## Background
Our distribution boards need a switch that protects each three-phase feeder against overload and short circuit and can be reset by hand. The product is a three-pole moulded case circuit breaker for 125 A, with fixed settings. We plan 200,000 a year.

We make low-voltage switchgear. We have a toolroom, plastics and metal presses, joining, plating, heat treatment and assembly lines. Suppliers nearby cast, turn, extrude, sinter, wind springs and populate circuit boards.

## Goals
- Carry 125 A at 415 V, 50 Hz, in 40 °C air, losing at most 12 W a pole.
- Trip on overload to IEC 60947-2, and instantly at 1,250 A, within 20%.
- Break 25 kA at 415 V and withstand an 8 kV impulse.
- Open all poles together, even if the handle is held.
- Show on, off and tripped by the handle, and never show off with a welded contact.
- Last 8,000 operations.
- The handle needs at most 40 N and survives 80 N. A test trip, worked with a pen tip, needs at most 15 N.
- Works cost: at most 16 euros.

## Constraints
- The board's standard place is 78 mm wide and 135 mm high, each within 1 mm, and 90 mm deep from the mounting plate with the handle in any position.
- Four M4 screws hold it, on 25 × 117 mm.
- Six M6 terminals: pitch 25 mm, rows 121 mm apart, lug face 21 mm from the plate. Lugs are up to 16 mm wide and reach 9 mm past their hole. A cable may pull with 200 N.
- Our phase barriers (a rounded bead, 3.5 mm wide and 2 mm deep, on a 2 mm web) slide in between the terminals.
- Two of our accessory cartridges, 18 × 30 × 18 mm, go in from the front without opening the current chambers. They must be able to trip the breaker and sense its contacts.
- Mass: at most 1 kg.
- No live part within a finger's reach from the front. The board's door covers the terminals.

The designer's answer:

Heights are measured from the mounting plate. The line end is up.

## What the feeder asks of each pole

Three cases size the breaker: 125 A for years, which is a heat problem; 25 kA for milliseconds, which is an arc and force problem; and 8,000 strokes by hand, which is a wear problem. For the 8 kV impulse I aim for 8 mm of air between poles, and for at least 12 mm between open contacts.

## Fitting three poles and one mechanism into 78 mm

1. **One toggle mechanism, in the centre pole, drives all three.** Three mechanisms would open less surely together and cost three times as much. They also do not fit: this one is 26.4 mm wide over its rivet heads, and the pitch is 25 mm. An insulating crossbar carries the motion to the outer poles. One outer contact twists its 8 mm neck with 11 N × 41 mm = 450 N·mm, about 4.5 MPa.

2. **Single break, with a swinging arm.** A double break shares the arc between two gaps, but needs a second chute about 19 mm long in each pole, just where the trip unit must sit. The order from the line end is therefore terminal, arc chute, arm, trip unit, terminal.

3. **A case of BMC, in base and middle cover, split at 36 mm.** Thermoplastic would mould faster, but it softens near an arc and beside heaters that run at an estimated 100 to 120 °C. The face cover is away from both, so it is PC V0. A solid case would weigh 13.5 × 7.8 × 5.9 cm × 1.9 g/cm³ = 1.2 kg without any metal, so both mouldings are cored into rooms. Tongues 5 mm high lap the seam round the chutes and along the trip units, in place of a gasket.

## Carrying 125 A and letting go of 25 kA

4. **Copper straps of 16 × 2.5 mm** carry 125/40 = 3.1 A/mm², and about 4 at the load terminal's notches. The arm is 4 × 9 mm (3.5 A/mm²). Its tail and the 24 mm² braid run at about 5 A/mm², which I accept over a short length.

5. **The line strap folds back under the arm.** Current then runs opposite ways in the two, and a fault throws the arm open against its own spring before the mechanism moves.

6. **Unlike tips:** silver-tin oxide on the strap, silvered tungsten-copper on the arm, to resist welding. The contact spring presses the arm's tail with 24 N at 13 mm from the pin, so the tip, at 28 mm, gets 24 × 13/28 = 11 N. The arm has 5.5° of overtravel, 2.7 mm at the tip, for wear. The crossbar opens by 24°, which leaves 13.5 mm between the nearest edges of the tips.

7. **Seven steel plates, 1.2 mm thick and 2.4 mm apart,** split the arc in each pole. Fibre cheeks hold them. Gas leaves at the line end, away from the operator, through a fibre screen and over a shield.

## Knowing when to trip, for 16 euros

8. **Thermal-magnetic, not electronic.** Fixed settings need no circuit board, and the price aim does not allow one.

9. **A brass heater beside the bimetal, not current through it.** A strip 0.8 mm thick, about 10 mm wide and 38 mm long, at 0.8 µΩ·m, has 3.8 mΩ and would give off 60 W at 125 A. The heater, 8.4 × 2 mm at its plain narrow part, gives off an estimated 2.5 W.

10. **The same heater magnetises a steel yoke,** which pulls in an armature at an estimated 1,250 A. The hinge bracket is brass, so no flux passes the air gap by.

11. **One trip bar of PBT-GF30 crosses all poles.** Bimetal screws, armatures, test button and accessories all turn it. Its fingers overlap the latch by 1 mm at a radius of 10.4 mm, so 5.5° of turn trips the breaker.

## A handle that tells the truth

12. **Two main springs snap the toggle over centre,** so contact speed does not depend on the hand. They pull an estimated 104 N each at most. The links hang from a latched cradle. When the latch lets go, the cradle swings 21° and the links fold, even if the handle is held.

13. **Positions.** The handle leans 25.5° up when on, 12° when tripped and 10.5° down at full reset. Its tip, 57 mm from the pivot, stands 13 mm from on when tripped.

14. **Welded contacts.** Heels on the lever land on lugs of the crossbar and stop the handle short of off.

15. **The mechanism is live, so the handle is also a barrier.** Its skirt covers the slot, and ribs on its wings run in grooves of the cover.

16. **Wear.** Cradle, latch, links, knee pin, frame pins and lever studs are case-hardened 16MnCr5. Pivots, cam and latch are greased.

## Making 200,000 a year

- **Base, middle cover, crossbar:** compression-moulded BMC, with 0.5° of draft, side pins for cross bores and no snaps.
- **Face cover, handle, button, trip bar:** injection moulded, with the handle's thick grip cored.
- **Straps, terminals, arms, heaters, hinge brackets, frames, lever, yokes, armatures, arc plates, cradle, latch, links:** press tools. Holes stay clear of bends, though by only 0.25 mm at the load terminal's M2.5 hole.
- **Bimetals:** stamped from clad strip, with a tapped collar for the M3 screw.
- **Stepped pins:** cold headed, with soft tails where they are riveted.
- **Cheeks, screens, shields:** steel-rule dies.
- **Spacers and knee sleeves:** sawn brass tube.
- **Springs:** coiled.
- **Contact tips:** pressed and sintered.
- **Bought:** screws, nuts, washers, rivets, plain pins and braid.

## Building it from the base up

1. Braze the tips to straps and arms. Join arm, braid, heater and load terminal, then rivet on bimetal, yoke and bracket. Add the armature with its spring and pin.
2. Stake the arc plates into their cheeks.
3. Build the toggle: links, cradle, main springs, lever, latch, frames.
4. Put contact springs, poles and toggle on the crossbar and slide in the pins.
5. Drop nuts and line straps into the base, lower the works in, and screw down from front and back.
6. Add trip bar, latch spring, calibration screws, chutes, screens and shields.
7. Fit handle and middle cover. Calibrate through the ports in the load end and lacquer the screws.
8. Fit button, face cover and terminal screws, then test the insulation.

## Check against the brief

- **Place in the board:** met. 78 × 135 mm, and 88 mm deep as the handle passes upright.
- **Mounting holes, terminals, lugs, barriers:** met, but for the lugs. Holes are on 25 × 117 mm; terminals have a pitch of 25 mm, rows 121 mm apart and the lug face at 21 mm. The barrier groove narrows to 4.0 × 2.2 mm at the bead and 2.4 mm at the neck. The lugs have nothing to spare at the line end: one that reaches the full 9 mm just meets the shield, which must move inward.
- **Cartridges:** room met. Pockets are about 19 × 33 × 19.5 mm, with 31 mm free beside the trip bar's arm. Windows open onto the trip bar and crossbar. The crossbar lies 13 to 19 mm below the pocket's floor; whether the cartridge's feeler reaches it is still to be asked.
- **125 A, 12 W a pole:** to be tested; I estimate 9 W. Just below the instant trip the heater may approach 500 °C for a moment, which must be measured; if its joints or the base can't bear that, it needs a larger section.
- **Overload and 1,250 A trips, 25 kA:** to be tested.
- **8 kV:** to be tested. Air and creepage between poles are about 8 mm, with little to spare. An 800 V insulation rating would want 10 to 12.5 mm of creepage.
- **Poles together, handle held:** to be tested; I estimate 12 mm of opening.
- **Handle positions:** on and tripped are distinct. Off lies near full reset, where the tip is 22 mm from tripped. The welded-contact stop is to be tested.
- **8,000 operations:** to be tested. The main spring hooks are near their limit. With unfavourable play the toggle closes with only 1.13 times the torque needed, and 1.04 at high friction. Contact force in the outer poles may fall to 8.5 N. None of these three points is settled: main and contact springs must be resized together, and the hooks' fatigue worked out.
- **Handle force, 40 N:** to be tested; I estimate 21 N at reset. Off takes only 14 N, which is light.
- **Handle, 80 N:** the grip sees 80 × 22 mm/190 mm³ = 9 MPa. The cover's slot edge is to be tested. With a welded contact, 80 N × 57 mm/10.2 mm = 447 N lands on the crossbar's lugs; their strength, the lever's and the handle socket's must be worked out before release.
- **Test trip, 15 N:** to be tested. The return spring takes 4 N of it.
- **Cable pull, 200 N:** to be tested. The flats of the load terminal's keys see about 87 MPa.
- **Finger reach:** to be tested with the standard finger. At full reset the skirt laps the slot's line end by only 0.5 mm, so the tolerances there must be added up and the skirt lengthened if a gap can open.
- **Mass:** to be weighed; estimated at 0.8 kg.
- **Cost:** not costed; parts and assembly time must be priced against the 16 euros before tooling. One mechanism, fixed thermal-magnetic trips, press tools and moulded seats serve it. A worn breaker is replaced whole.

design.py (build123d, millimetres) builds the pieces and their assembly, and ends with product, the parts list, where each made piece names the folder of its shop programs. Its other words: bodies: what moves as one, the first standing still; joins: how the copies of a body hold; joints: a tree, each at 0 in the pose drawn; stops: copies that meet at the end of a range; loops: pins that close a linkage; followers: pushed along until they touch; springs: their two ends; order: each copy with the way it comes from, and how far; show: about six seconds of the product at work; stands: false if it is held, hung or bolted down; mounted: what a wall, door or bench holds; slings: cloth or cord fast to two bodies; part_of: the larger machine; limbs: a latch, tab or flap that bends as part of its piece; yearly: how many are made in a year; spec: the ratings, loads, sizes and flows of such a product; turn: leaves its place by turning. Part 1 of 2:

FILE: design.py
"""Pieces lie on their backs: x runs across the poles, y toward the line end, z from the back to the face.
Points and outlines of the mechanism are (y, z), with the contacts closed."""
from math import acos, asin, atan2, cos, degrees, dist, radians, sin, tan

from build123d import *


# Case
HALF_W, HALF_H, PITCH, DRAFT = 39, 67.5, 25, 0.5
POLES, SIDES, WALL_X = (-PITCH, 0, PITCH), (-1, 1), PITCH / 2
SEAM, SHOULDER, RIM, FACE, CROWN = 36, 59, 62, 64, 71
FLOOR, CEILING, NARROWS, LAP, LAP_PLAY = 3, 56.5, 42.5, 41, 0.15
CHANNEL, BAY, BAY_WALL, FLUE, ARM_SLOT = 10.5, 13.6, 15.6, 8.7, 3.2  # half widths of the rooms inside
BAY_Y, BAFFLE_Y, CHUTE_Y, SCREEN_Y, SCREEN_Z = (-26.8, 19.7), (22.8, 25), (25.4, 44.1), 44.6, 7.5
TRIP_Y, ROOF_Y, REST_Y, END_WALL, PORT_D = -29.2, -42.5, (-24.9, -21), (-51, -49.1), 2.4
POCKET, MOUTH, MOUTH_Y, SHIELD_Y, SHIELD_Z, SHIELD_W, BEYOND = 9, 7.3, 55, 51.1, 21.3, 9.7, HALF_H + 3
TERMINAL_Y, TERMINAL_Z, STRAP_END, PAD_R = 60.5, 21, 66.8, 2  # M6 terminals, 121 apart, for cable lugs that reach 9 past their hole
MOUNT_Y, MOUNT_D, MOUNT_SEAT = 58.5, 4.5, 45  # four M4 mounting holes on 25 x 117
COVER_SCREW_Y, COVER_SEAT, PILOT, SCREW_HOLE = 48, 53, 2.5, 3.4
SLEEVE_D, SLEEVE_Z = 6, 49  # sleeves insulate the cover screws across the seam
FACE_H, FACE_SEAT, FACE_SCREWS = 43, 61, ((WALL_X, 33), (35.3, -38))
SURROUND_W, SURROUND_Y, SLOT_W = 12.5, (-28.5, 28), 7.7
WIRE_EXIT, EXIT_REBATE, BAY_FLOOR, TAB_Z, NOTCHES, NOTCH_Z = (-11, 8), (-13.5, 10.5), 39.5, 50, (-23.8, 20.4), 27
BUTTON, BUTTON_W, BUTTON_STROKE, COLLAR_Z, WELL_Z = (-17, -29), 6.2, 2.5, 60.5, 52.5

# Toggle mechanism; its pivots, cam, nose and sear are greased with PTFE grease at assembly
HUB, SHAFT, WRIST, KNEE, HIP = (-1, 31), (-7, 16), (6, 16), (2.9, 30.5), (0.5, 48)
CRADLE, STOP, LATCH, BAR = (12, 43), (15, 50), (-22.75, 26.5), (-34, LAP)
RESET, TRIPPED, ON = -10.5, 12, 25.5  # the handle's lean toward the line end
THROW, OVERRUN, OPEN = 21, 2, 24  # turns of the cradle, the cradle past its latch, and the crossbar
WIPE, BLOW_OFF = 5.5, 8  # turns of an arm in the crossbar: 2.7 of overtravel and 11.5 N at the tips
PIN, PIN_SEAT, JOURNAL, PLAY, UPSET, HEAD_H, SPACER_D = 3, 2.97, 4, 0.1, 1.4, 0.5, 5
STUD_D, STUD_TAIL, GROOVE_D, GROOVE_W = 2.6, 2, 2.6, 1.4
CRADLE_T, LINK_T, LEVER_T, FRAME_T, LATCH_T, BEND_R, LEVER_R = 2, 0.8, 1.2, 1.2, 1.5, 1, 1.8
UPPER_X, LOWER_X, SPRING_X, LEVER_X, FRAME_X = 1.1, 2.1, 6.45, 10.2, 11.5
ANCHOR, RESET_PIN, BRIDGE, BRIDGE_Y = (-3, 29.5), (-12, 17), 31.2, (-4.2, 6.5)  # on the lever, from its hub
HEEL, LUG_Y, LUG_R = (-9.4, -7), (-3.8, -0.5), 8.4  # the lever's heels and the crossbar's lugs that they meet
HOOK_D, HOOK_HOLES = 2.6, [(s * SPRING_X, -0.5) for s in SIDES]  # the main springs hook through these and round the bridge's edge
FEET, FOOT_W, FOOT_X, FOOT_END, FOOT_Z, FOOT_HOLE = (-17.5, 15.8), 3.2, 7.4, 4.4, 16.3, 3.2
CATCH_Z, RAMP, RAMP_L, NOSE_R, CAM_TURN, PEG_Z, PEG_D, PEG_H = 31.5, 35, 0.5, 0.8, 18, 46, 2.6, 0.7
FINGER_TOP, FINGER_R, SEAR_Z = 1.1, 10.4, 41.1  # the trip bar's fingers, and the edge of the latch that they block
TRIP_ARM_X, TRIP_ARM_L = (16.1, 20), 17
SKIRT_R, SKIRT_T, SKIRT_W, SKIRT_ENDS = 35, 2, 8.6, ((-25.3, 23), (24.5, 23.5))
WING, WING_L, RIB_T, RIB_H = 10.5, 12.5, 1.1, 3
GRIP_W, GRIP_ROOT, GRIP_TIP, GRIP_R = 7.1, 4.8, 3.4, 57

# Path of current and trip units
STRAP_T, STRAP_W, STRAP_R, LINE_Y, RISER_Y, STRAP_SCREW_Y, STRAP_SEAT = 2.5, 8, 2, 46.3, 45.3, 52.3, 12.8
STRAP_Z, STRAP_THREAD, NUT_H, TERMINAL_HOLE, KEY_X, KEY_Y = TERMINAL_Z - STRAP_T, 2.5, 5.2, 6.6, 6.6, (53.2, 56.2)
ARM_T, ARM_BELLY, TAIL_Y, TAIL_Z, CUP_Z, NECK = 4, 11.5, -10.5, (15, 21.5), 6.5, 8
CONTACT_Y, TIP_T, FOLD_Y, RUNNER_Y = 34, 1.5, 27.5, 41
TIP_Z = FLOOR + 2 * (STRAP_T + STRAP_R)
HEATER_T, HEATER_W, RISER_W, HEATER_TOP, HEATER_END, BRAID_W, BRAID_T = 2, 4.2, 6.2, 30, -12.7, 4, 4
YOKE_T, YOKE_X, YOKE_Y, CORE_Y = 2, 5.2, (-40.5, -31), -36.5
BRACKET_T, BRACKET_X, BRACKET_Y = 0.8, 5.7, (YOKE_Y[1], -25)
HEATER_Z = FLOOR + YOKE_T + HEATER_T
HINGE, HINGE_D, HINGE_SEAT, PULL_IN = (-28, 19.5), 2, 1.97, 17
ARMATURE_T, ARMATURE_X, ARMATURE_Y, ARMATURE_Z, REST_Z = 2, 6.7, (-40.5, -32.6), 13.3, FOOT_Z
BIMETAL_T, BIMETAL_Y, RIVET_X, RIVET_Z, RIVET_D = 0.8, HEATER_T / 2 - RISER_Y, 3, 12.8, 2
ADJUST_D, ADJUST_Z, COLLAR_H = 3, 51, 1
PLATE_T, PLATE_W, PLATE_Z, TABS, TAB_W, BOARD_T = 1.2, 8.8, [14.8 + 3.6 * k for k in range(7)], (29.9, 34.75, 39.6), 1.35, 0.8
CUT = Mode.SUBTRACT


def turned(p, angle, about=(0, 0)):
    y, z, a = p[0] - about[0], p[1] - about[1], radians(angle)
    return about[0] + y * cos(a) - z * sin(a), about[1] + y * sin(a) + z * cos(a)


def step(p, length, angle):
    return turned((p[0] + length, p[1]), angle, p)


def heading(a, b):
    return degrees(atan2(b[1] - a[1], b[0] - a[0]))


def about(origin, corners):
    return [(y - origin[0], z - origin[1], *r) for y, z, *r in corners]


def on_lever(p, lean):
    return turned((HUB[0] + p[0], HUB[1] + p[1]), -lean, HUB)


def on_arm(p):
    return turned(turned(p, -WIPE, WRIST), OPEN, SHAFT)


# Where the mechanism stands when tripped
UPPER, LOWER = dist(HIP, KNEE), dist(WRIST, KNEE)
hip, wrist, anchor = turned(HIP, -THROW, CRADLE), on_arm(WRIST), on_lever(ANCHOR, TRIPPED)
span = dist(wrist, hip)
knee = step(wrist, LOWER, heading(wrist, hip) + degrees(acos((span**2 + LOWER**2 - UPPER**2) / (2 * span * LOWER))))
CATCH = (LATCH[0] + LATCH_T / 2, CATCH_Z)
nose = turned(step(step(CATCH, -RAMP_L, RAMP), NOSE_R, RAMP - 90), -THROW, CRADLE)
latch_turn = heading(LATCH, nose) - degrees(acos((NOSE_R + LATCH_T / 2) / dist(LATCH, nose)))
sear = turned((LATCH[0] - LATCH_T / 2, SEAR_Z), latch_turn, LATCH)
bar_turn = degrees(asin((FINGER_TOP - 0.06) / dist(BAR, sear))) - heading(BAR, sear)

# Springs: wire, outside, active coils, free length and the two ends
KNEE_HOOK, BRIDGE_HOOK = 2, 2.8
TAIL_SEAT = turned((SHAFT[0], TAIL_Z[0]), -WIPE, WRIST)[1]
SPRINGS = {
    "main": (1.4, 7, 14.5, 29.2, step(knee, -KNEE_HOOK, heading(knee, anchor)), step(anchor, BRIDGE_HOOK, heading(knee, anchor))),
    "contact": (0.8, 5.4, 5, 11.4, turned((SHAFT[0], CUP_Z), OPEN, SHAFT), turned((SHAFT[0], TAIL_SEAT), OPEN, SHAFT)),
    "latch": (0.3, 4.6, 5, 12, turned((BAR[0] + 1, PEG_Z), -bar_turn, BAR), turned((LATCH[0] - 1.1, PEG_Z), latch_turn, LATCH)),
    "armature": (0.35, 4.6, 4, 10.6, (CORE_Y, HEATER_Z), (CORE_Y, ARMATURE_Z)),
    "button": (0.4, 4.4, 5, 10.5, (BUTTON[1], WELL_Z), (BUTTON[1], COLLAR_Z)),
}


def outline(corners):
    """A face from its corners; a third number rounds that corner."""
    ends = []
    for a, b, c in zip(corners[-1:] + corners, corners, corners[1:] + corners):
        turn = (heading(b, c) - heading(a, b) + 180) % 360 - 180
        lead = b[2] * abs(tan(radians(turn / 2))) if b[2:] else 0
        ends.append((step(b, lead, heading(b, a)), step(b, lead, heading(b, c)), step((0, 0), 1, heading(a, b))))
    with BuildSketch() as sketch:
        with BuildLine():
            for (start, end, way), following in zip(ends, ends[1:] + ends):
                if dist(start, end) > 1e-6:
                    TangentArc(start, end, tangent=way)
                if dist(end, following[0]) > 1e-6:
                    Line(end, following[0])
        make_face()
    return sketch.face()


def rect(x0, x1, y0, y1, r=0):
    (x0, x1), (y0, y1) = sorted((x0, x1)), sorted((y0, y1))
    return outline([(x0, y0, r), (x1, y0, r), (x1, y1, r), (x0, y1, r)])


def disc(d, centre=(0, 0)):
    with BuildSketch() as sketch, Locations(centre):
        Circle(d / 2)
    return sketch.face()


def hexagon(flats):
    return outline([step((0, 0), flats / 2 / cos(radians(30)), a) for a in range(0, 360, 60)])


def both_halves(corners):
    return corners + [(-x, *rest) for x, *rest in reversed(corners) if x]


def band(path, t, r):
    """The section of a strip whose middle follows the path, with inside radius r."""
    ways = [heading(a, b) for a, b in zip(path, path[1:])]
    edges = {-1: [], 1: []}
    for p, before, after in zip(path, ways[:1] + ways, ways + ways[-1:]):
        turn = (after - before + 180) % 360 - 180
        for s in SIDES:
            radius = r if s * turn > 0 else r + t
            edges[s].append((*step(p, s * t / 2 / cos(radians(turn / 2)), before + turn / 2 + 90), radius if turn else 0))
    return outline(edges[-1] + edges[1][::-1])


def prism(face, z0, z1, mode=Mode.ADD, draft=DRAFT):
    """Extrudes a plan from z0 to z1, narrowing by the draft."""
    solid = extrude(face, abs(z1 - z0), taper=draft, mode=Mode.PRIVATE)
    add(Pos(Z=z0) * (solid if z1 > z0 else solid.mirror(Plane.XY)), mode=mode)


def across(face, x0, x1, mode=Mode.ADD):
    """Extrudes a (y, z) outline from x0 to x1."""
    add(extrude(Plane.YZ.offset(x0) * face, x1 - x0, mode=Mode.PRIVATE), mode=mode)


def along(face, y0, y1, mode=Mode.ADD):
    """Extrudes an (x, z) outline from y0 to y1."""
    add(extrude(Plane.XZ.offset(-y0) * face, y0 - y1, mode=Mode.PRIVATE), mode=mode)


def plate(corners, holes, x0, x1):
    across(outline(corners), x0, x1)
    for d, centre in holes:
        across(disc(d, centre), x0, x1, CUT)


def mirror_right_half():
    split(bisect_by=Plane.YZ)
    mirror(about=Plane.YZ)


def case_block(z):
    """The outside of base or cover, with keyhole grooves for phase barriers."""
    prism(rect(-HALF_W, HALF_W, -HALF_H, HALF_H), SEAM, z)
    fillet(edges().filter_by_position(Axis.Z, z - 0.1, z + 0.1), 0.5)
    with Locations((WALL_X, 0), (HALF_W, 0)), PolarLocations(0, 2):
        prism(outline(both_halves([(2.3, 63.4, 2), (2.3, 66.2, 0.7), (1.5, 66.2), (1.5, BEYOND)])), z, SEAM, CUT)


# Tongues of the base that stand in the cover: round the chutes, along the trip units, and under the trip bar
OUTER, CHANNEL_END = PITCH + CHANNEL, SCREEN_Y + 0.75
TONGUES = [(ARM_SLOT, PITCH - ARM_SLOT, *BAFFLE_Y), (PITCH + ARM_SLOT, OUTER + 1.3, *BAFFLE_Y), (CHANNEL, WALL_X - PLAY, BAFFLE_Y[0], 45),
           (CHANNEL, PITCH - CHANNEL, 43.5, 47), (OUTER, OUTER + 1.3, BAFFLE_Y[0], 50), (OUTER, OUTER + 1.3, -50, -23),
           (CHANNEL, PITCH - CHANNEL, BAR[0] - 4, BAR[0] + 4)]


def tongues(play=0):
    for x0, x1, y0, y1 in TONGUES:
        prism(rect(x0 - play, x1 + play, y0 - play, y1 + play), SEAM, LAP + play)
    for end in SIDES:
        prism(disc(SLEEVE_D + 2 * play, (WALL_X, end * COVER_SCREW_Y)), SEAM, SLEEVE_Z + play)


def base_room():
    """The hollow of the base: three channels and six terminal pockets."""
    with BuildPart() as room:
        prism(rect(-BAY, BAY, *BAY_Y, 0.8), SEAM, FLOOR)
        prism(rect(BAY_WALL, OUTER, -32, BAFFLE_Y[0], 0.8), SEAM, FLOOR)
        with Locations((0, 0), (PITCH, 0)):
            prism(rect(-CHANNEL, CHANNEL, -CHUTE_Y[1], TRIP_Y, 0.8), SEAM, FLOOR)
            prism(rect(-CHANNEL, CHANNEL, BAFFLE_Y[1], CHUTE_Y[1] + 0.4), SEAM, FLOOR)
            prism(rect(-CHANNEL, CHANNEL, 40, CHANNEL_END), SEAM, SCREEN_Z)
            prism(rect(-ARM_SLOT, ARM_SLOT, 15, 30), SEAM, ARM_BELLY - 0.5)
            prism(disc(3.9, (0, CORE_Y)), FLOOR, FLOOR - 1.4)  # clears the yoke's rivet
            prism(rect(-POCKET, POCKET, -RISER_Y - 3, -40), SEAM, FLOOR)
            prism(rect(-POCKET, POCKET, 40, LINE_Y + 1.8), SEAM, FLOOR)
            prism(rect(-POCKET, POCKET, 40, LINE_Y + 3.4), SEAM, STRAP_Z - STRAP_R)
            prism(rect(-SHIELD_W - 0.3, SHIELD_W + 0.3, SHIELD_Y - 0.65, SHIELD_Y + 0.65), SEAM, SHIELD_Z)
            with PolarLocations(0, 2):
                prism(rect(-POCKET, POCKET, 40, BEYOND), SEAM, TERMINAL_Z)
                prism(rect(-STRAP_W - 0.2, STRAP_W + 0.2, 40, BEYOND), TERMINAL_Z, STRAP_Z)  # the pad's seat takes the screw's torque
                prism(rect(-POCKET, POCKET, STRAP_END, BEYOND), SEAM, STRAP_Z - 1.5)
                with Locations((0, TERMINAL_Y)):  # nut trap
                    prism(hexagon(10.3), STRAP_Z, STRAP_Z - NUT_H - 0.3)
                    prism(disc(TERMINAL_HOLE), STRAP_Z, 7)
        prism(rect(-CHANNEL, CHANNEL, -32, -25), SEAM, FLOOR)
        prism(rect(PITCH - CHANNEL, OUTER, -32, BAY_Y[0] + 0.3), SEAM, FLOOR)
        # Each trip unit is nested between a rib and its armature's rests, and keys in its terminal take the cable's pull
        with Locations((0, 0), (PITCH, 0)):
            prism(rect(-7, 7, YOKE_Y[0] - 2.5, YOKE_Y[0] - PLAY), FLOOR, FLOOR + YOKE_T - 0.3, CUT)
            for s in SIDES:
                prism(rect(s * FOOT_END, s * (CHANNEL + 0.4), *REST_Y), FLOOR, REST_Z, CUT)
                prism(rect(s * (KEY_X + 0.2), s * CHANNEL, PLAY - KEY_Y[1], -PLAY - KEY_Y[0], 0.7), STRAP_Z, TERMINAL_Z - 0.2, CUT)
        prism(rect(FOOT_END, BAY + 1, REST_Y[0], FEET[0] + 3.5), FLOOR, FOOT_Z, CUT)  # posts for the frame
        prism(rect(ARM_SLOT, BAY + 1, FEET[1] - 4.2, BAY_Y[1] + 1), FLOOR, FOOT_Z, CUT)
        prism(disc(PILOT, (FOOT_X, FEET[0])), FOOT_Z, FOOT_Z - 9.5, draft=0)
        r = NECK / 2 + 0.15
        across(outline([(SHAFT[0] + y, *z) for y, *z in both_halves([(r, SHAFT[1] - r + PLAY, r), (r + 0.3, SEAM)])]), BAY - 1, BAY_WALL + 1)
        for y in NOTCHES:
            prism(rect(HALF_W - 1.5, HALF_W + 1, y - 1.4, y + 1.4), SEAM, NOTCH_Z)
        prism(rect(HALF_W - 1.2, HALF_W + 1, *WIRE_EXIT), SEAM, NOTCH_Z)
        prism(rect(HALF_W - 1.5, HALF_W + 1, 27, 43), SEAM, SEAM - 1)
        for end in SIDES:
            prism(disc(PILOT, (WALL_X, end * COVER_SCREW_Y)), SEAM, SEAM - 9, draft=0)
        mirror_right_half()
    return room.part


def back_screw_hole(centre):
    """Sinks the live head of a screw deep below the mounting face."""
    prism(disc(5.7, centre), 0, STRAP_SEAT, CUT)
    prism(disc(STRAP_THREAD + 0.5, centre), STRAP_SEAT, STRAP_Z, CUT)


def make_base():
    with BuildPart() as base:
        case_block(0)
        add(base_room(), mode=CUT)
        tongues()
        prism(rect(ARM_SLOT, CHANNEL, *BAFFLE_Y), SEAM, 50)  # screens the mechanism from the arc
        across(disc(JOURNAL + 0.3, BAR), 0, PITCH, CUT)
        back_screw_hole((FOOT_X, FEET[1]))
        with Locations((0, 0), (PITCH, 0)), PolarLocations(0, 2):
            prism(rect(-7.5, 7.5, 57.5, BEYOND, 1), 0, 4, CUT)
            back_screw_hole((0, STRAP_SCREW_Y))
        with Locations((WALL_X, 0)), PolarLocations(0, 2):
            prism(disc(MOUNT_D + 0.6, (0, MOUNT_Y)), 0, SEAM, CUT)
            prism(disc(SCREW_HOLE - PLAY, (0, COVER_SCREW_Y)), SLEEVE_Z, SEAM, CUT)
        mirror_right_half()
    return base.part


def cover_room():
    """The hollow of the middle cover."""
    r, x0, x1 = SKIRT_R + 0.3, WING - RIB_T - 0.2, WING + 0.2
    with BuildPart() as groove:  # for a rib of the handle
        prism(rect(x0 - PLAY, x1 + PLAY, -21.5, 27.5), 52, CROWN)
        across(disc(2 * (r + RIB_H), HUB), 0, PITCH, Mode.INTERSECT)
    with BuildPart() as room:
        with BuildSketch(Plane.XZ):  # sweep of lever and skirt
            add(outline(both_halves([(12.3, 20), (12.3, 28.8), (11.6, 30.4), (x1, r)])))
        sweep_room = revolve(axis=Axis.X, revolution_arc=100, mode=Mode.PRIVATE)
        add(Pos(0, *HUB) * Rot(X=-50) * sweep_room)
        add(groove.part)
        prism(rect(-BAY, BAY, BAY_Y[0], BAFFLE_Y[1] - 0.5, 0.8), SEAM, CEILING)
        prism(rect(-CHANNEL, CHANNEL, ROOF_Y, 0), SEAM, CEILING)
        prism(rect(-11.3, 11.3, 0, 33), SEAM, CEILING)
        prism(rect(BAY_WALL, OUTER, ROOF_Y, BAFFLE_Y[0]), SEAM, CEILING)
        prism(rect(PITCH - CHANNEL, OUTER, ROOF_Y, TRIP_Y), SEAM, CEILING)
        prism(rect(-7.5, 7.5, SURROUND_Y[0] + 3, -16, 1), CEILING - 1, 66)
        with Locations((0, 0), (PITCH, 0)):
            prism(rect(-CHANNEL, CHANNEL, BAFFLE_Y[1], CHANNEL_END), SEAM, LAP + LAP_PLAY)
            prism(rect(-FLUE, FLUE, BAFFLE_Y[1], CHANNEL_END), SEAM, CEILING)
            prism(rect(-ARM_SLOT, ARM_SLOT, 15, 30), SEAM, LAP + LAP_PLAY)
            with PolarLocations(0, 2):
                prism(rect(-POCKET, POCKET, 52.5, BEYOND), SEAM, NARROWS)
                prism(rect(-MOUTH - 0.2, MOUTH + 0.2, 30, BEYOND), SEAM, CEILING)
                prism(rect(-POCKET, POCKET, 63, BEYOND), SEAM, CEILING)
            prism(rect(-8, 8, END_WALL[0] - 0.3, END_WALL[1] + 0.3), CEILING, SEAM, CUT)
        for end in SIDES:  # grooves for terminal covers
            prism(rect(PITCH, OUTER - 0.2, end * 53, end * 66.2), SEAM, LAP)
        prism(rect(BAY + 1, HALF_W, -21.5, 16.5), CEILING, BAY_FLOOR - 2.5, CUT)  # under the accessory pocket
        # Windows through which an accessory works the trip bar and feels the crossbar
        prism(rect(TRIP_ARM_X[0] - 0.9, TRIP_ARM_X[1] + 1, -23, BAR[0] + TRIP_ARM_L + 1.2), SEAM, BAR[1] + FINGER_TOP + 0.7, draft=3)
        prism(rect(PITCH + 3, PITCH + 7.5, 2, 7), SEAM, BAY_FLOOR, draft=3)
        for p in FACE_SCREWS:
            prism(disc(6.6, p), CEILING, 48, CUT)
        tongues(LAP_PLAY)
        across(disc(JOURNAL + 0.3, BAR), 10, 15)
        mirror_right_half()
        prism(disc(8, BUTTON), CEILING, WELL_Z - 2.5, CUT)
        prism(rect(15, 19.5, -28, -25.5), CEILING, BAR[1] + FINGER_TOP, CUT)  # trip bar's rest
    return room.part


def grip_flank(side, lean):
    """Two points on a flank of the handle's grip."""
    return [on_lever((side * y, z), lean) for y, z in ((GRIP_ROOT, SKIRT_R - 1.5), (GRIP_TIP, GRIP_R))]


def make_middle_cover():
    y0, y1 = SURROUND_Y
    with BuildPart() as surround:
        prism(rect(-SURROUND_W, SURROUND_W, y0, y1, 3), SHOULDER, CROWN + 1, draft=3)
        crown = [(y1 + 1, 68.7), (23, 68.7, 5), (1, 73.2, 100), (-21, 68.7, 5), (y0 - 1, 68.7)]
        across(outline([(y0 - 1, SHOULDER), (y1 + 1, SHOULDER), *crown]), -PITCH, PITCH, Mode.INTERSECT)
        fillet([e for e in surround.edges() if e.bounding_box().min.Z > FACE and (abs(e.center().X) > 1 or abs(e.center().Y) > 25)], 1)
    with BuildPart() as cover:
        case_block(SHOULDER)
        add(surround.part)
        prism(rect(-14, 14, -17, 15, 1), SHOULDER, RIM - 0.2)
        slot = outline(grip_flank(1, ON) + grip_flank(-1, RESET)[::-1])
        with BuildPart(mode=CUT):
            prism(rect(-SLOT_W - 0.1, SLOT_W + 0.1, y0, y1), CROWN + 1, SHOULDER)
            across(slot, -PITCH, PITCH, Mode.INTERSECT)
        with Locations((0, 0), (PITCH, 0)):
            with PolarLocations(0, 2):
                prism(rect(-MOUTH, MOUTH, MOUTH_Y, BEYOND, 1.5), SHOULDER, CEILING, CUT)
            prism(rect(-2.5, 2.5, MOUTH_Y - 1, MOUTH_Y + 0.7, 0.5), CEILING, SHOULDER - 1)
            prism(rect(0.3 - POCKET, POCKET - 0.3, *END_WALL), SEAM, TERMINAL_Z + STRAP_R + 0.3)  # shuts the load end
        prism(rect(BAY, BAY_WALL, SHAFT[0] - 4.1, SHAFT[0] + 4.1), SEAM, SHAFT[1] + NECK / 2 + 0.3)  # over the crossbar
        with Locations((WALL_X, 0)), PolarLocations(0, 2):
            prism(rect(-3.75, 3.75, COVER_SCREW_Y - 3.75, MOUNT_Y + 3.75, 3.7), SHOULDER, COVER_SEAT, CUT)
            prism(rect(-3.75, 3.75, 52.4, MOUNT_Y + 3.75, 3.7), SHOULDER, MOUNT_SEAT, CUT)  # for M4 cheese heads
            prism(disc(MOUNT_D + 0.15, (0, MOUNT_Y)), MOUNT_SEAT, SEAM, CUT)
            prism(disc(SCREW_HOLE + 0.3, (0, COVER_SCREW_Y)), COVER_SEAT, SEAM, CUT)
        prism(rect(16.2, PITCH + CHANNEL, -19, 14, 1.5), SHOULDER, BAY_FLOOR, CUT)  # accessory pocket
        prism(rect(30, HALF_W + 1, *WIRE_EXIT), SHOULDER, BAY_FLOOR, CUT)
        prism(rect(HALF_W - 1.9, HALF_W + 1, *EXIT_REBATE), SHOULDER, TAB_Z, CUT)
        for y in NOTCHES:
            prism(rect(HALF_W - 1, HALF_W + 1, y - 1.7, y + 1.7), SHOULDER, TAB_Z + 0.5, CUT)
        for p in FACE_SCREWS:
            prism(disc(PILOT, p), SHOULDER, 50.5, CUT, 0)
        mirror_right_half()
        add(cover_room(), mode=CUT)
        for x in POLES:  # ports for the key that calibrates the closed breaker
            along(disc(PORT_D, (x, ADJUST_Z)), END_WALL[0] - 1, END_WALL[1] + 1, CUT)
        with Locations(BUTTON):  # the button's well
            prism(rect(-4.2, 4.2, -4.2, 4.2, 1), SHOULDER, COLLAR_Z - BUTTON_STROKE, CUT)
            prism(disc(5), SHOULDER, WELL_Z, CUT)
            prism(disc(2.8), WELL_Z, WELL_Z - 2.5, CUT, 0)
    return cover.part


def face_room():
    """The hollow behind the face cover."""
    with BuildPart() as room:
        prism(rect(-35.7, 35.7, -38.7, 30.8, 1), SHOULDER, RIM, draft=2)
        prism(rect(-35.7, 35.7, 26, FACE_H - 2, 1), SHOULDER, RIM - 2, draft=2)
        for p in FACE_SCREWS:
            prism(disc(12.4, p), RIM, SHOULDER, CUT, 2)
        mirror_right_half()
    return room.part


def make_face_cover():
    w = HALF_W - 0.2
    with BuildPart() as cover:
        prism(rect(-w, w, -FACE_H, FACE_H, 3), SHOULDER, RIM, draft=2)
        chamfer(cover.edges().group_by(Axis.Z)[-1], 0.6)
        prism(rect(-37.9, 37.9, -40.5, 32.7, 2), RIM, FACE, draft=12)
        add(face_room(), mode=CUT)
        prism(rect(-SURROUND_W - 0.2, SURROUND_W + 0.2, SURROUND_Y[0] - 0.2, SURROUND_Y[1] + 0.2, 3), FACE, SHOULDER, CUT)
        (x0, y0), (x1, y1) = FACE_SCREWS
        prism(rect(x0 - 4.9, x0 + 4.9, y0 - 4.9, FACE_H, 4.8), FACE, RIM, CUT, 10)
        prism(rect(x1 - 4.6, x1 + 10, y1 - 10, y1 + 4.2, 4.2), FACE, RIM, CUT, 10)
        prism(disc(6.6, (x0, y0)), RIM, FACE_SEAT, CUT, 2)
        prism(rect(x1 - 3.3, x1 + 10, y1 - 3.3, y1 + 3.3, 3.2), RIM, FACE_SEAT, CUT, 2)
        for p in FACE_SCREWS:
            prism(disc(SCREW_HOLE, p), FACE_SEAT, SHOULDER, CUT)
        with Locations((0, FACE_H), (PITCH + 1.5, FACE_H)), GridLocations(5.3, 0, 3, 1):
            prism(rect(-1.5, 1.5, -0.8, 1), RIM, SHOULDER, CUT, 2)
        # Tabs shut the wire exits of the accessory pockets, and are cut short where leads pass
        prism(rect(w - 1.5, w, EXIT_REBATE[0] + 0.2, EXIT_REBATE[1] - 0.2), SHOULDER, TAB_Z + 0.3)
        prism(rect(w - 3, w - 1.3, WIRE_EXIT[0] + 0.2, WIRE_EXIT[1] - 0.2), SHOULDER, BAY_FLOOR + 0.3)
        mirror_right_half()
        prism(outline([(-36, 33.4), (-19, 33.4, 1), (-14.6, 37.2, 1), (36.5, 37.2), (36.5, 40.7, 1), (-36, 40.7, 1)]), RIM, RIM + 0.5, draft=5)  # name pad
        with Locations(BUTTON):
            b = BUTTON_W / 2 + 0.2
            prism(rect(-b, b, -b, b, 0.9), FACE, RIM, CUT)
    return cover.part


def grip_room():
    """The core of the grip."""
    with BuildPart() as room:
        prism(rect(2 - GRIP_W, GRIP_W - 2, -2.7, 2.7, 1.6), BRIDGE, GRIP_R - 3, draft=3)
    return room.part


def make_handle():
    with BuildPart() as grip:
        prism(rect(-GRIP_W, GRIP_W, -6, 6), SKIRT_R - 1.5, GRIP_R + 1)
        across(outline(both_halves([(GRIP_ROOT, SKIRT_R - 1.5), (GRIP_TIP, GRIP_R, 2.8)])), -10, 10, Mode.INTERSECT)
        fillet([e for e in grip.edges() if abs(e.center().X) > 5 and e.center().Z > SKIRT_R], 0.7)
    (y0, z0), (y1, z1) = SKIRT_ENDS
    with BuildPart() as skirt:
        prism(rect(-SKIRT_W, SKIRT_W, y0, y1), z0, GRIP_R, draft=0)
        prism(rect(-WING, WING, 0, y1), z0, z1, CUT, 0)  # ends above the arc chute
        across(disc(2 * SKIRT_R), -WING, WING, Mode.INTERSECT)
    with BuildPart() as handle:
        prism(rect(-WING, WING, -WING_L, WING_L), 30, GRIP_R)  # ribbed wings make a labyrinth between the live lever and a finger
        across(disc(2 * (SKIRT_R + RIB_H)), -WING, WING, Mode.INTERSECT)
        with BuildPart(mode=CUT):
            prism(rect(RIB_T - WING, WING - RIB_T, y0, y1), SKIRT_R + RIB_H + 1, 30)
            across(disc(2 * SKIRT_R), -WING, WING, CUT)
        add(skirt.part)
        across(disc(2 * (SKIRT_R - SKIRT_T)), -WING, WING, CUT)
        # The socket sits on the lever's bridge, between the springs' hooks, and the cover keeps it there
        jaw = [(PLAY, BRIDGE), (PLAY, BRIDGE - 2), (0.5, BRIDGE - 2.6), (1.8, BRIDGE - 2.6), (2.1, SKIRT_R - 1.5)]
        socket = [(BRIDGE_Y[1] + y, z) for y, z in jaw] + [(BRIDGE_Y[0] - y, z) for y, z in jaw[::-1]]
        across(outline(socket + both_halves([(-2.8, BRIDGE), (-2.7, SKIRT_R - 1.8)])), 1.2 - SPRING_X, SPRING_X - 1.2)
        for s in SIDES:
            across(disc(7.4, ANCHOR), s * (SPRING_X - 1.2), s * (SPRING_X + 1.2), CUT)
        add(grip.part)
        add(grip_room(), mode=CUT)
    return handle.part


def make_trip_button():
    b = BUTTON_W / 2
    with BuildPart() as button:
        prism(rect(-b, b, -b, b, 0.8), 0, FACE + 0.6 - COLLAR_Z)
        chamfer(button.edges().group_by(Axis.Z)[-1], 0.3)
        prism(rect(-3.9, 3.9, -3.9, 3.9, 1), 0, RIM - COLLAR_Z)  # collar and stem
        prism(disc(2.6), 0, BAR[1] + FINGER_TOP + 1.2 - COLLAR_Z)
        fillet(button.edges().sort_by(Axis.Z)[0], 0.9)
    return button.part


REACH, BLOCK_Y, LIP_Y, ARM_BORE = WRIST[0] - SHAFT[0], (-4.8, 16.5), 20, PIN + 0.15


def crossbar_room():
    """Slots for the arms, whose floors stop them, and cups for their springs."""
    floor = (ARM_BELLY - WRIST[1]) / cos(radians(WIPE)) - (LIP_Y - REACH) * tan(radians(WIPE))
    with BuildPart() as room:
        for x in POLES:
            w = ARM_T / 2 + 0.25 if x else LOWER_X + LINK_T + 0.25
            prism(rect(x - w, x + w, BLOCK_Y[0] - 1, LIP_Y + 1), 5, floor)
            prism(disc(6.1, (x, 0)), 5, CUP_Z - SHAFT[1])
    return room.part


def make_crossbar():
    keel = CUP_Z - SHAFT[1] - 2
    with BuildPart() as bar:
        for s in SIDES:  # the lugs stop the handle short of off while a welded contact holds the crossbar
            prism(rect(s * 6.5, s * (FRAME_X - 0.2), *LUG_Y), 0, LUG_R)
        across(disc(2 * LUG_R), -PITCH, PITCH, Mode.INTERSECT)
        across(disc(NECK), -PITCH, PITCH)
        for s in SIDES:  # collars centre the arms in their chutes
            across(disc(NECK + 3), s * (BAY_WALL + 0.5), s * (PITCH - 6.5))
        with GridLocations(PITCH, 0, 3, 1):
            for z in (4.5, -7.5):
                prism(rect(-7, 7, *BLOCK_Y, 1.5), 0, z)
            prism(rect(-ARM_T / 2, ARM_T / 2, 0, LIP_Y), 0, keel)  # a rib carries the lip that lifts the arm
            prism(disc(9.2), -7, keel)
        add(crossbar_room(), mode=CUT)
        across(disc(ARM_BORE, (REACH, 0)), -HALF_W, HALF_W, CUT)
    return bar.part


def make_trip_bar():  # its y points to the face, its finger along -z
    with BuildPart() as bar:
        prism(rect(2.2, 4.8, -FINGER_TOP, FINGER_TOP), 0, -FINGER_R - 1)  # blocks the latch, and slides off it without lifting it
        across(disc(2 * FINGER_R), 0, PITCH, Mode.INTERSECT)
        across(disc(JOURNAL), -34, 34)
        across(disc(6.4), PITCH - CHANNEL + 0.3, PITCH - CHANNEL + 1.5)
        with Locations((0, 0), (PITCH, 0)):  # paddles for armature and bimetal
            for z in SIDES:
                prism(outline(both_halves([(8.9, -12, 1), (8.9, 0), (3, 0), (3, 12, 1)])), 0, z * 0.9, draft=2)
        prism(disc(PEG_D, (0, PEG_Z - BAR[1])), 0, -2.4, draft=5)
        prism(rect(*TRIP_ARM_X, -FINGER_TOP, FINGER_TOP), 0, -TRIP_ARM_L)  # under the button and the rest, into an accessory pocket
        mirror_right_half()
    return bar.part


PAD_Z, UPSTAND_Y = STRAP_Z + STRAP_T / 2, RISER_Y + (HEATER_T + STRAP_T) / 2
LINE_PATH = [(STRAP_END, PAD_Z), (LINE_Y, PAD_Z), (LINE_Y, FLOOR + STRAP_T / 2),
             (FOLD_Y, FLOOR + STRAP_T / 2), (FOLD_Y, TIP_Z - STRAP_T / 2), (RUNNER_Y, TIP_Z - STRAP_T / 2)]
LOAD_PATH = [(STRAP_END, PAD_Z), (UPSTAND_Y, PAD_Z), (UPSTAND_Y, HEATER_TOP)]
LOAD_EDGE = [(STRAP_W, KEY_Y[0]), (KEY_X, KEY_Y[0], 0.7), (KEY_X, KEY_Y[1], 0.7), (STRAP_W, KEY_Y[1]), (STRAP_W, STRAP_END, PAD_R)]
HEATER_PATH = [(-RISER_Y, HEATER_TOP)] + [(y, HEATER_Z - HEATER_T / 2) for y in (-RISER_Y, HEATER_END)]
HEATER_EDGE = [(RISER_W, -42.2), (HEATER_W, -40.4), (HEATER_W, HEATER_END, 1)]
HEATER_RIVETS, SERRATION_W, SERRATIONS = (CORE_Y, HINGE[0]), 0.6, [TERMINAL_Y + 1.2 * (k - 4.5) for k in range(10)]


def terminal_pad():
    for d, y in ((TERMINAL_HOLE, TERMINAL_Y), (STRAP_THREAD, STRAP_SCREW_Y)):
        prism(disc(d, (0, y)), STRAP_Z, TERMINAL_Z, CUT, 0)
    for y in SERRATIONS:  # coined serrations bite into the lug
        across(outline([(y - SERRATION_W / 2, TERMINAL_Z), (y, TERMINAL_Z - 0.15), (y + SERRATION_W / 2, TERMINAL_Z)]), -STRAP_W, STRAP_W, CUT)


def make_line_strap():  # folded back, so that a fault current repels the arm
    with BuildPart() as strap:
        across(band(LINE_PATH, STRAP_T, STRAP_R), -STRAP_W, STRAP_W)
        fillet(strap.edges().filter_by(Axis.Z).group_by(Axis.Y)[-1], PAD_R)
        terminal_pad()
    return strap.part


def make_load_terminal():  # the heater is brazed to its upstand, clear of the lug
    with BuildPart() as terminal:
        across(band(LOAD_PATH, STRAP_T, STRAP_R), -STRAP_W, STRAP_W)
        prism(outline(both_halves([(STRAP_W, RISER_Y), *LOAD_EDGE])), 0, SEAM, Mode.INTERSECT, 0)
        terminal_pad()
    return terminal.part


def make_heater():  # about 2.5 W at 125 A; it also magnetises the yoke
    with BuildPart() as strap:
        across(band(HEATER_PATH, HEATER_T, STRAP_R), -STRAP_W, STRAP_W)
        prism(outline(both_halves([(RISER_W, -UPSTAND_Y), *HEATER_EDGE])), 0, SEAM, Mode.INTERSECT, 0)
        for y in HEATER_RIVETS:
            prism(disc(RIVET_D + PLAY, (0, y)), 0, HEATER_Z, CUT, 0)
        for s in SIDES:
            along(disc(RIVET_D + PLAY, (s * RIVET_X, RIVET_Z)), BIMETAL_Y - HEATER_T, BIMETAL_Y, CUT)
    return strap.part


ARM_Z, ARM_END, ARM_EYE = TIP_Z + 2 * TIP_T, CONTACT_Y + 3, PIN + 0.05
TAIL = [(y, TAIL_Z[0] + (y - SHAFT[0]) * tan(radians(WIPE)), 0.8) for y in (TAIL_Y, -1.5)]  # square to the contact spring when open
ARM_OUTLINE = about(WRIST, [*TAIL, (3, ARM_BELLY, 2), (14.5, ARM_BELLY, 2), (18.5, ARM_Z, 2), (ARM_END, ARM_Z, 0.8),
                            (ARM_END, 19.5, 2), (32, 24, 2), (4, 24, 2), (-1, TAIL_Z[1], 2), (TAIL_Y, TAIL_Z[1], 1)])


def make_moving_arm():  # it turns on a pin that slides in and is shut in by the walls of its pole
    with BuildPart() as arm:
        plate(ARM_OUTLINE, [(ARM_EYE, (0, 0))], -ARM_T / 2, ARM_T / 2)
    return arm.part


def make_contact_tip():
    with BuildPart() as tip:
        prism(rect(-2.75, 2.75, -2.75, 2.75, 0.6), 0, TIP_T, draft=0)
    return tip.part


def make_moving_tip():
    return make_contact_tip()


def make_braid():  # two plies of flat braid, compacted into one at each end
    z, lean = HEATER_Z + BRAID_T / 2, OPEN - WIPE
    start, loose, bend = (on_arm((TAIL_Y + y, TAIL_Z[1] + BRAID_T / 2)) for y in (5.5, 1, -8))
    r = (bend[1] - z) / (1 + cos(radians(lean)))
    corner = step(bend, -r * tan(radians(45 - lean / 2)), lean)
    with BuildPart() as braid:
        for first, last, t, mode in ((start, HEATER_END, BRAID_T, Mode.ADD), (loose, HEATER_END - 4.5, 0.4, CUT)):
            across(band([first, corner, (corner[0], z), (last, z)], t, r - t / 2), -BRAID_W, BRAID_W, mode)
    return braid.part


BIMETAL_OUTLINE = both_halves([(RISER_W, RIVET_Z - 3.4, 1), (RISER_W, 18), (4, ADJUST_Z + 4, 2)])
BIMETAL_HOLES = [(RIVET_D + PLAY, (s * RIVET_X, RIVET_Z)) for s in SIDES]


def make_bimetal():
    with BuildPart() as strip:
        along(outline(BIMETAL_OUTLINE), 0, BIMETAL_T)
        along(disc(ADJUST_D + BIMETAL_T, (0, ADJUST_Z)), -COLLAR_H, 0)  # tapped collar
        for d, centre in [*BIMETAL_HOLES, (ADJUST_D, (0, ADJUST_Z))]:
            along(disc(d, centre), -COLLAR_H, BIMETAL_T, CUT)
    return strip.part


def channel(x, t, web, legs, y0, y1, r=BEND_R):
    """The web and both bends of a U: x is its inside half width, web the middle of its floor."""
    m = x + t / 2
    along(band([(-m, legs), (-m, web), (m, web), (m, legs)], t, r), y0, y1)


def pole_face(y):
    p = turned((CORE_Y, ARMATURE_Z), PULL_IN, HINGE)
    return y, p[1] + (y - p[0]) * tan(radians(PULL_IN))


YOKE_ROOT, ARMATURE_ROOT = FLOOR + YOKE_T + BEND_R, ARMATURE_Z + ARMATURE_T + BEND_R
YOKE_LEG = [(YOKE_Y[0], YOKE_ROOT), (*pole_face(YOKE_Y[0]), 0.5), (*pole_face(YOKE_Y[1]), 0.5), (YOKE_Y[1], YOKE_ROOT)]
BRACKET_LEG = [(BRACKET_Y[0], YOKE_ROOT), (-30.2, 9), *[(y, HINGE[1] + 2.8, 2) for y in (-30.2, BRACKET_Y[1])], (BRACKET_Y[1], YOKE_ROOT)]
ARMATURE_LEG = [(ARMATURE_Y[0], ARMATURE_ROOT), (ARMATURE_Y[0], 19.5, 1), (-31.4, 23, 2), (-31.4, 32.5, 1), (-28.4, 32.5, 1), (-25.6, 22.6, 2),
                (-22, 19.3, 1), (-22, REST_Z, 0.6), (ARMATURE_Y[1], ARMATURE_ROOT)]
HINGE_HOLES = [(HINGE_D + PLAY, HINGE)]


def make_yoke():
    with BuildPart() as yoke:
        channel(YOKE_X, YOKE_T, FLOOR + YOKE_T / 2, YOKE_ROOT, *YOKE_Y)
        for s in SIDES:
            plate(YOKE_LEG, [], s * YOKE_X, s * (YOKE_X + YOKE_T))
        prism(disc(RIVET_D + PLAY, (0, CORE_Y)), 0, HEATER_Z, CUT, 0)
    return yoke.part


def make_hinge_bracket():  # brass, so that no flux passes the air gaps by
    with BuildPart() as bracket:
        channel(BRACKET_X, BRACKET_T, FLOOR + YOKE_T - BRACKET_T / 2, YOKE_ROOT, *BRACKET_Y)
        for s in SIDES:
            plate(BRACKET_LEG, [(HINGE_SEAT, HINGE)], s * BRACKET_X, s * (BRACKET_X + BRACKET_T))
        prism(disc(RIVET_D + PLAY, (0, HINGE[0])), 0, HEATER_Z, CUT, 0)
    return bracket.part


def make_armature():  # sized to trip at about 1,250 A
    with BuildPart() as armature:
        channel(ARMATURE_X, ARMATURE_T, ARMATURE_Z + ARMATURE_T / 2, ARMATURE_ROOT, *ARMATURE_Y)
        for s in SIDES:
            plate(ARMATURE_LEG, HINGE_HOLES, s * ARMATURE_X, s * (ARMATURE_X + ARMATURE_T))
        for z, mode in ((ARMATURE_Z, Mode.ADD), (ARMATURE_Z + ARMATURE_T, CUT)):  # half-sheared spring peg
            prism(disc(PEG_D, (0, CORE_Y)), z, z - PEG_H, mode, 0)
    return armature.part


FRAME_ROOT, ARCH_Z, NECK_TOP = FOOT_Z + FRAME_T + BEND_R, wrist[1] + PIN / 2, SHAFT[1] + NECK / 2 + 0.15
FRAME_OUTLINE = [(FEET[0] - FOOT_W, FRAME_ROOT), (FEET[0] + FOOT_W, FRAME_ROOT), (FEET[0] + FOOT_W, NECK_TOP, 1), (-3, NECK_TOP, 1), (0, ARCH_Z, 1),
                 (FEET[1] - FOOT_W, ARCH_Z, 2), (FEET[1] - FOOT_W, FRAME_ROOT), (FEET[1] + FOOT_W, FRAME_ROOT), (FEET[1] + FOOT_W, 53.5, 3),
                 (11.5, 53.5, 3), (3, 37, 3), (-6, 37, 3), (-20, 31, 3), (-26.2, 31, 2), (-26.2, 22.5, 2), (FEET[0] - FOOT_W, 20.5, 1)]
FRAME_HOLES = [(STUD_TAIL + PLAY, HUB), *[(PIN + PLAY, p) for p in (CRADLE, STOP, LATCH)]]


def frame(side):  # live, so it ends well short of the arc chute; its arch is the crossbar's open stop
    m, top = side * (FRAME_X + FRAME_T / 2), FOOT_Z + FRAME_T + COLLAR_H
    with BuildPart() as side_plate:
        plate(FRAME_OUTLINE, FRAME_HOLES, side * FRAME_X, side * (FRAME_X + FRAME_T))
        for y in FEET:
            along(band([(m, FRAME_ROOT), (m, FOOT_Z + FRAME_T / 2), (side * FOOT_END, FOOT_Z + FRAME_T / 2)], FRAME_T, BEND_R), y - FOOT_W, y + FOOT_W)
        prism(disc(STRAP_THREAD + FRAME_T, (side * FOOT_X, FEET[1])), FOOT_Z, top, draft=0)  # tapped collar
        for d, y in zip((FOOT_HOLE, STRAP_THREAD), FEET):
            prism(disc(d, (side * FOOT_X, y)), FOOT_Z, top, CUT, 0)
    return side_plate.part


def make_left_frame():
    return frame(-1)


def make_right_frame():
    return frame(1)


LEVER_ROOT = BRIDGE - LEVER_T - LEVER_R
LEVER_LEG = [(BRIDGE_Y[0], LEVER_ROOT), (BRIDGE_Y[0], 24, 2), (-16, 20.5, 3), (-16, 14, 3), (*HEEL, 0.8), (3.6, -4, 3.5), (3.6, 24.5, 2),
             (BRIDGE_Y[1], 27.4, 1), (BRIDGE_Y[1], LEVER_ROOT)]


def make_lever():
    with BuildPart() as lever:
        channel(LEVER_X, LEVER_T, BRIDGE - LEVER_T / 2, LEVER_ROOT, *BRIDGE_Y, LEVER_R)
        for s in SIDES:
            plate(LEVER_LEG, [(STUD_D + PLAY, (0, 0)), (PIN_SEAT, RESET_PIN)], s * LEVER_X, s * (LEVER_X + LEVER_T))
        for centre in HOOK_HOLES:
            prism(disc(HOOK_D, centre), LEVER_ROOT, BRIDGE, CUT, 0)
    return lever.part


def cradle_outline():
    """Horn for the stop pin, hollow cam for the reset pin, and a nose whose ramp throws the freed latch aside."""
    horn, top, eye = turned(STOP, THROW, CRADLE)[0] - JOURNAL / 2, HIP[1] + 4.2, 4.5
    tripped, reset = turned(on_lever(RESET_PIN, TRIPPED), THROW, CRADLE), turned(on_lever(RESET_PIN, RESET), -OVERRUN, CRADLE)
    first, last = (heading(tripped, reset) - s * CAM_TURN for s in SIDES)
    a, b = step(tripped, PIN / 2, first + 90), step(reset, PIN / 2, last + 90)
    r = dist(a, b) / 2 / sin(radians(CAM_TURN))
    cam = [(*step(a, -1.5, first), 2), (*step(a, r * tan(radians(CAM_TURN)), first), r), (*step(b, 2.2, last), 1)]
    root, tip = step(CATCH, 0.6, RAMP), step(CATCH, -RAMP_L - NOSE_R, RAMP)
    heel = step(tip, 3.5, RAMP - 90)
    back = [(CRADLE[0] + eye, CRADLE[1] + s * (eye + 0.3), eye) for s in SIDES]
    return about(CRADLE, [*back, (horn, back[1][1], 1), (horn, top, 0.8), (HIP[0] - 4.2, top, 4.2), (HIP[0] - 5, cam[0][1], 2), *cam, (-20.6, cam[2][1], 1),
                          (root[0], 36.5, 2), root, (*tip, NOSE_R), (*heel, 1), (-17.5, heel[1], 1), (-13, 35, 4), (-4, 35.2, 4), (3, back[0][1], 4)])


CRADLE_HOLES = [(JOURNAL + PLAY, p) for p in about(CRADLE, [CRADLE, HIP])]


def make_cradle():
    with BuildPart() as cradle:
        plate(cradle_outline(), CRADLE_HOLES, -CRADLE_T / 2, CRADLE_T / 2)
    return cradle.part


LATCH_OUTLINE = both_halves([(2, CATCH_Z - LATCH[1], 0.5), (2, -3, 0.8), (FRAME_X - 0.2, -3, 0.8), (FRAME_X - 0.2, -1.3), (FRAME_X + 1.4, -1.3, 0.3), (FRAME_X + 1.4, 1.3, 0.3),
                             (FRAME_X - 0.2, 1.3), (FRAME_X - 0.2, 4, 1), (7.7, 9, 2), (7.7, 17.5, 2), (3.5, 23, 1.5)])
LATCH_WINDOWS = [[(s * 3.5 + x, z, 0.5) for x, z in both_halves([(2, 8), (2, SEAR_Z - LATCH[1])])] for s in SIDES]


def make_latch():  # the notch holds the cradle; the trip bar's fingers drop into the windows
    with BuildPart() as latch:
        along(outline(LATCH_OUTLINE), -LATCH_T / 2, LATCH_T / 2)
        for window in LATCH_WINDOWS:
            along(outline(window), -LATCH_T / 2, LATCH_T / 2, CUT)
        for y, mode in ((-LATCH_T / 2, Mode.ADD), (LATCH_T / 2, CUT)):  # half-sheared spring peg
            along(disc(PEG_D, (0, PEG_Z - LATCH[1])), y, y - PEG_H, mode)
    return latch.part


LOBE, EYE = step(CRADLE, -SPACER_D / 2, 45), 2.9
UPPER_OUTLINE = about(HIP, [(-3, 51.3, 3), (-0.1, 27.2, 3), (5.2, 27.2, 3), (*step(LOBE, 2.2, -45), 1), (*step(LOBE, -1.8, -45), 1), (3, 51.3, 3)])
UPPER_HOLES = [(PIN + PLAY, p) for p in about(HIP, [HIP, KNEE])]
LOWER_OUTLINE = [(y, z, EYE - 0.2) for y, z in ((-EYE, -EYE), (LOWER + EYE, -EYE), (LOWER + EYE, EYE), (-EYE, EYE))]
LOWER_HOLES = [(PIN + PLAY, (y, 0)) for y in (0, LOWER)]


def make_upper_link():  # its lobe meets the cradle's spacer and stops the knee
    with BuildPart() as link:
        plate(UPPER_OUTLINE, UPPER_HOLES, -LINK_T / 2, LINK_T / 2)
    return link.part


def make_lower_link():
    with BuildPart() as link:
        plate(LOWER_OUTLINE, LOWER_HOLES, -LINK_T / 2, LINK_T / 2)
    return link.part


def arc_plate_outline(staked=True):
    """A V notch, one tab on the right and two on the left; turned over in turn, the plates stagger their tabs."""
    out, spread = PLATE_W + BOARD_T, 1.4
    end = [(out, TAB_W), (out, TAB_W * spread), (out + 0.5, TAB_W * spread)] if staked else [(out + 0.5 * spread, TAB_W)]
    half = [(PLATE_W, TAB_W), *end]
    tab = [(x, -y) for x, y in half] + half[::-1]
    y0, y1 = CHUTE_Y[0] + 1, CHUTE_Y[1] - 1.1
    notch = both_halves([(-4.5, y0, 0.6), (-3.8, 37.3, 2), (0, 40.2, 1)])
    return [*notch, (PLATE_W, y0, 0.6), *[(x, TABS[1] + y) for x, y in tab], (PLATE_W, y1, 0.6), (-PLATE_W, y1, 0.6),
            *[(-x, at - y) for at in TABS[::-2] for x, y in tab], (-PLATE_W, y0, 0.6)]


def make_arc_plate(staked=True):
    with BuildPart() as splitter:
        prism(outline(arc_plate_outline(staked)), -PLATE_T / 2, PLATE_T / 2, draft=0)
    return splitter.part


CHEEK_OUTLINE = [(CHUTE_Y[0], FLOOR), (CHUTE_Y[1], FLOOR), (CHUTE_Y[1], LAP - PLAY), (CHUTE_Y[0], LAP - PLAY)]
SCREEN_OUTLINE = both_halves([(10.1, SCREEN_Z), (10.1, LAP - 0.2), (FLUE - 0.4, LAP - 0.2), (FLUE - 0.4, CEILING - 0.3)])

SCREEN_HOLES = [(5, (x, z)) for x in (-4, 4) for z in (29.5, 37.5)] + [(9, (0, 48))]
SHIELD_OUTLINE = both_halves([(SHIELD_W, SHIELD_Z), (SHIELD_W, SEAM - 0.3), (MOUTH - 0.2, SEAM - 0.3), (MOUTH - 0.2, 49, 1)])


def cheek_holes(side):
    return [(3, (y, z)) for k, z in enumerate(PLATE_Z) for y in (TABS[1:2] if side * (-1) ** k > 0 else TABS[::2])]


def cheek(side):
    with BuildPart() as board:
        plate(CHEEK_OUTLINE, cheek_holes(side), -BOARD_T / 2, BOARD_T / 2)
    return board.part


def make_left_cheek():
    return cheek(-1)


def make_right_cheek():
    return cheek(1)


def make_vent_screen():  # its blind lower half insulates the line strap from the arc plates
    with BuildPart() as screen:
        along(outline(SCREEN_OUTLINE), -BOARD_T / 2, BOARD_T / 2)
        for d, centre in SCREEN_HOLES:
            along(disc(d, centre), -1, 1, CUT)
    return screen.part


def make_shield():  # gas leaves over its free end
    with BuildPart() as shield:
        along(outline(SHIELD_OUTLINE), -BOARD_T / 2, BOARD_T / 2)
    return shield.part


# Pins as (diameter, from, to) along x; the heads are riveted after fitting
FRAME_OUT, UPPER_OUT = FRAME_X + FRAME_T, UPPER_X + LINK_T
FRAME_PIN = [(PIN, -FRAME_OUT, -FRAME_X), (JOURNAL, -FRAME_X, FRAME_X), (PIN, FRAME_X, FRAME_OUT)]
LINK_PIN = [(PIN, -UPPER_OUT, -UPPER_X), (JOURNAL, -UPPER_X, UPPER_X), (PIN, UPPER_X, UPPER_OUT)]
LEVER_STUD = [(STUD_D, LEVER_X, FRAME_X), (STUD_TAIL, FRAME_X, FRAME_OUT)]
KNEE_PIN = [(PIN, -SPRING_X - 2, -CRADLE_T / 2), (4.5, -CRADLE_T / 2, CRADLE_T / 2), (PIN, CRADLE_T / 2, SPRING_X + 2)]
GROOVES = [(s * SPRING_X - GROOVE_W / 2, s * SPRING_X + GROOVE_W / 2) for s in SIDES]  # for the hooks of the main springs


def pin(steps, heads=(), grooves=()):
    with BuildPart() as part:
        for d, x0, x1 in steps:
            across(disc(d), x0, x1)
        for s in heads:
            across(disc(UPSET * d), s * x1, s * (x1 + HEAD_H))
        for groove in grooves:
            across(disc(2 * PIN) - disc(GROOVE_D), *groove, CUT)
    return part.part


def make_frame_pin():
    return pin(FRAME_PIN, SIDES)


def make_link_pin():
    return pin(LINK_PIN, SIDES)


def make_lever_stud():
    return pin(LEVER_STUD, [1])


def make_knee_pin():
    return pin(KNEE_PIN, grooves=GROOVES)


def ring(outside, bore, length):
    with BuildPart() as tube:
        prism(disc(outside), 0, length, draft=0)
        prism(disc(bore), 0, length, CUT, 0)
    return tube.part


# Tubes as (outside, bore, length)
SPACER = (SPACER_D, JOURNAL + 0.2, FRAME_X - CRADLE_T / 2 - 0.2)
KNEE_SLEEVE = (4, PIN + 0.2, GROOVES[1][0] - LOWER_X - LINK_T - 0.2)


def make_spacer():
    return ring(*SPACER)
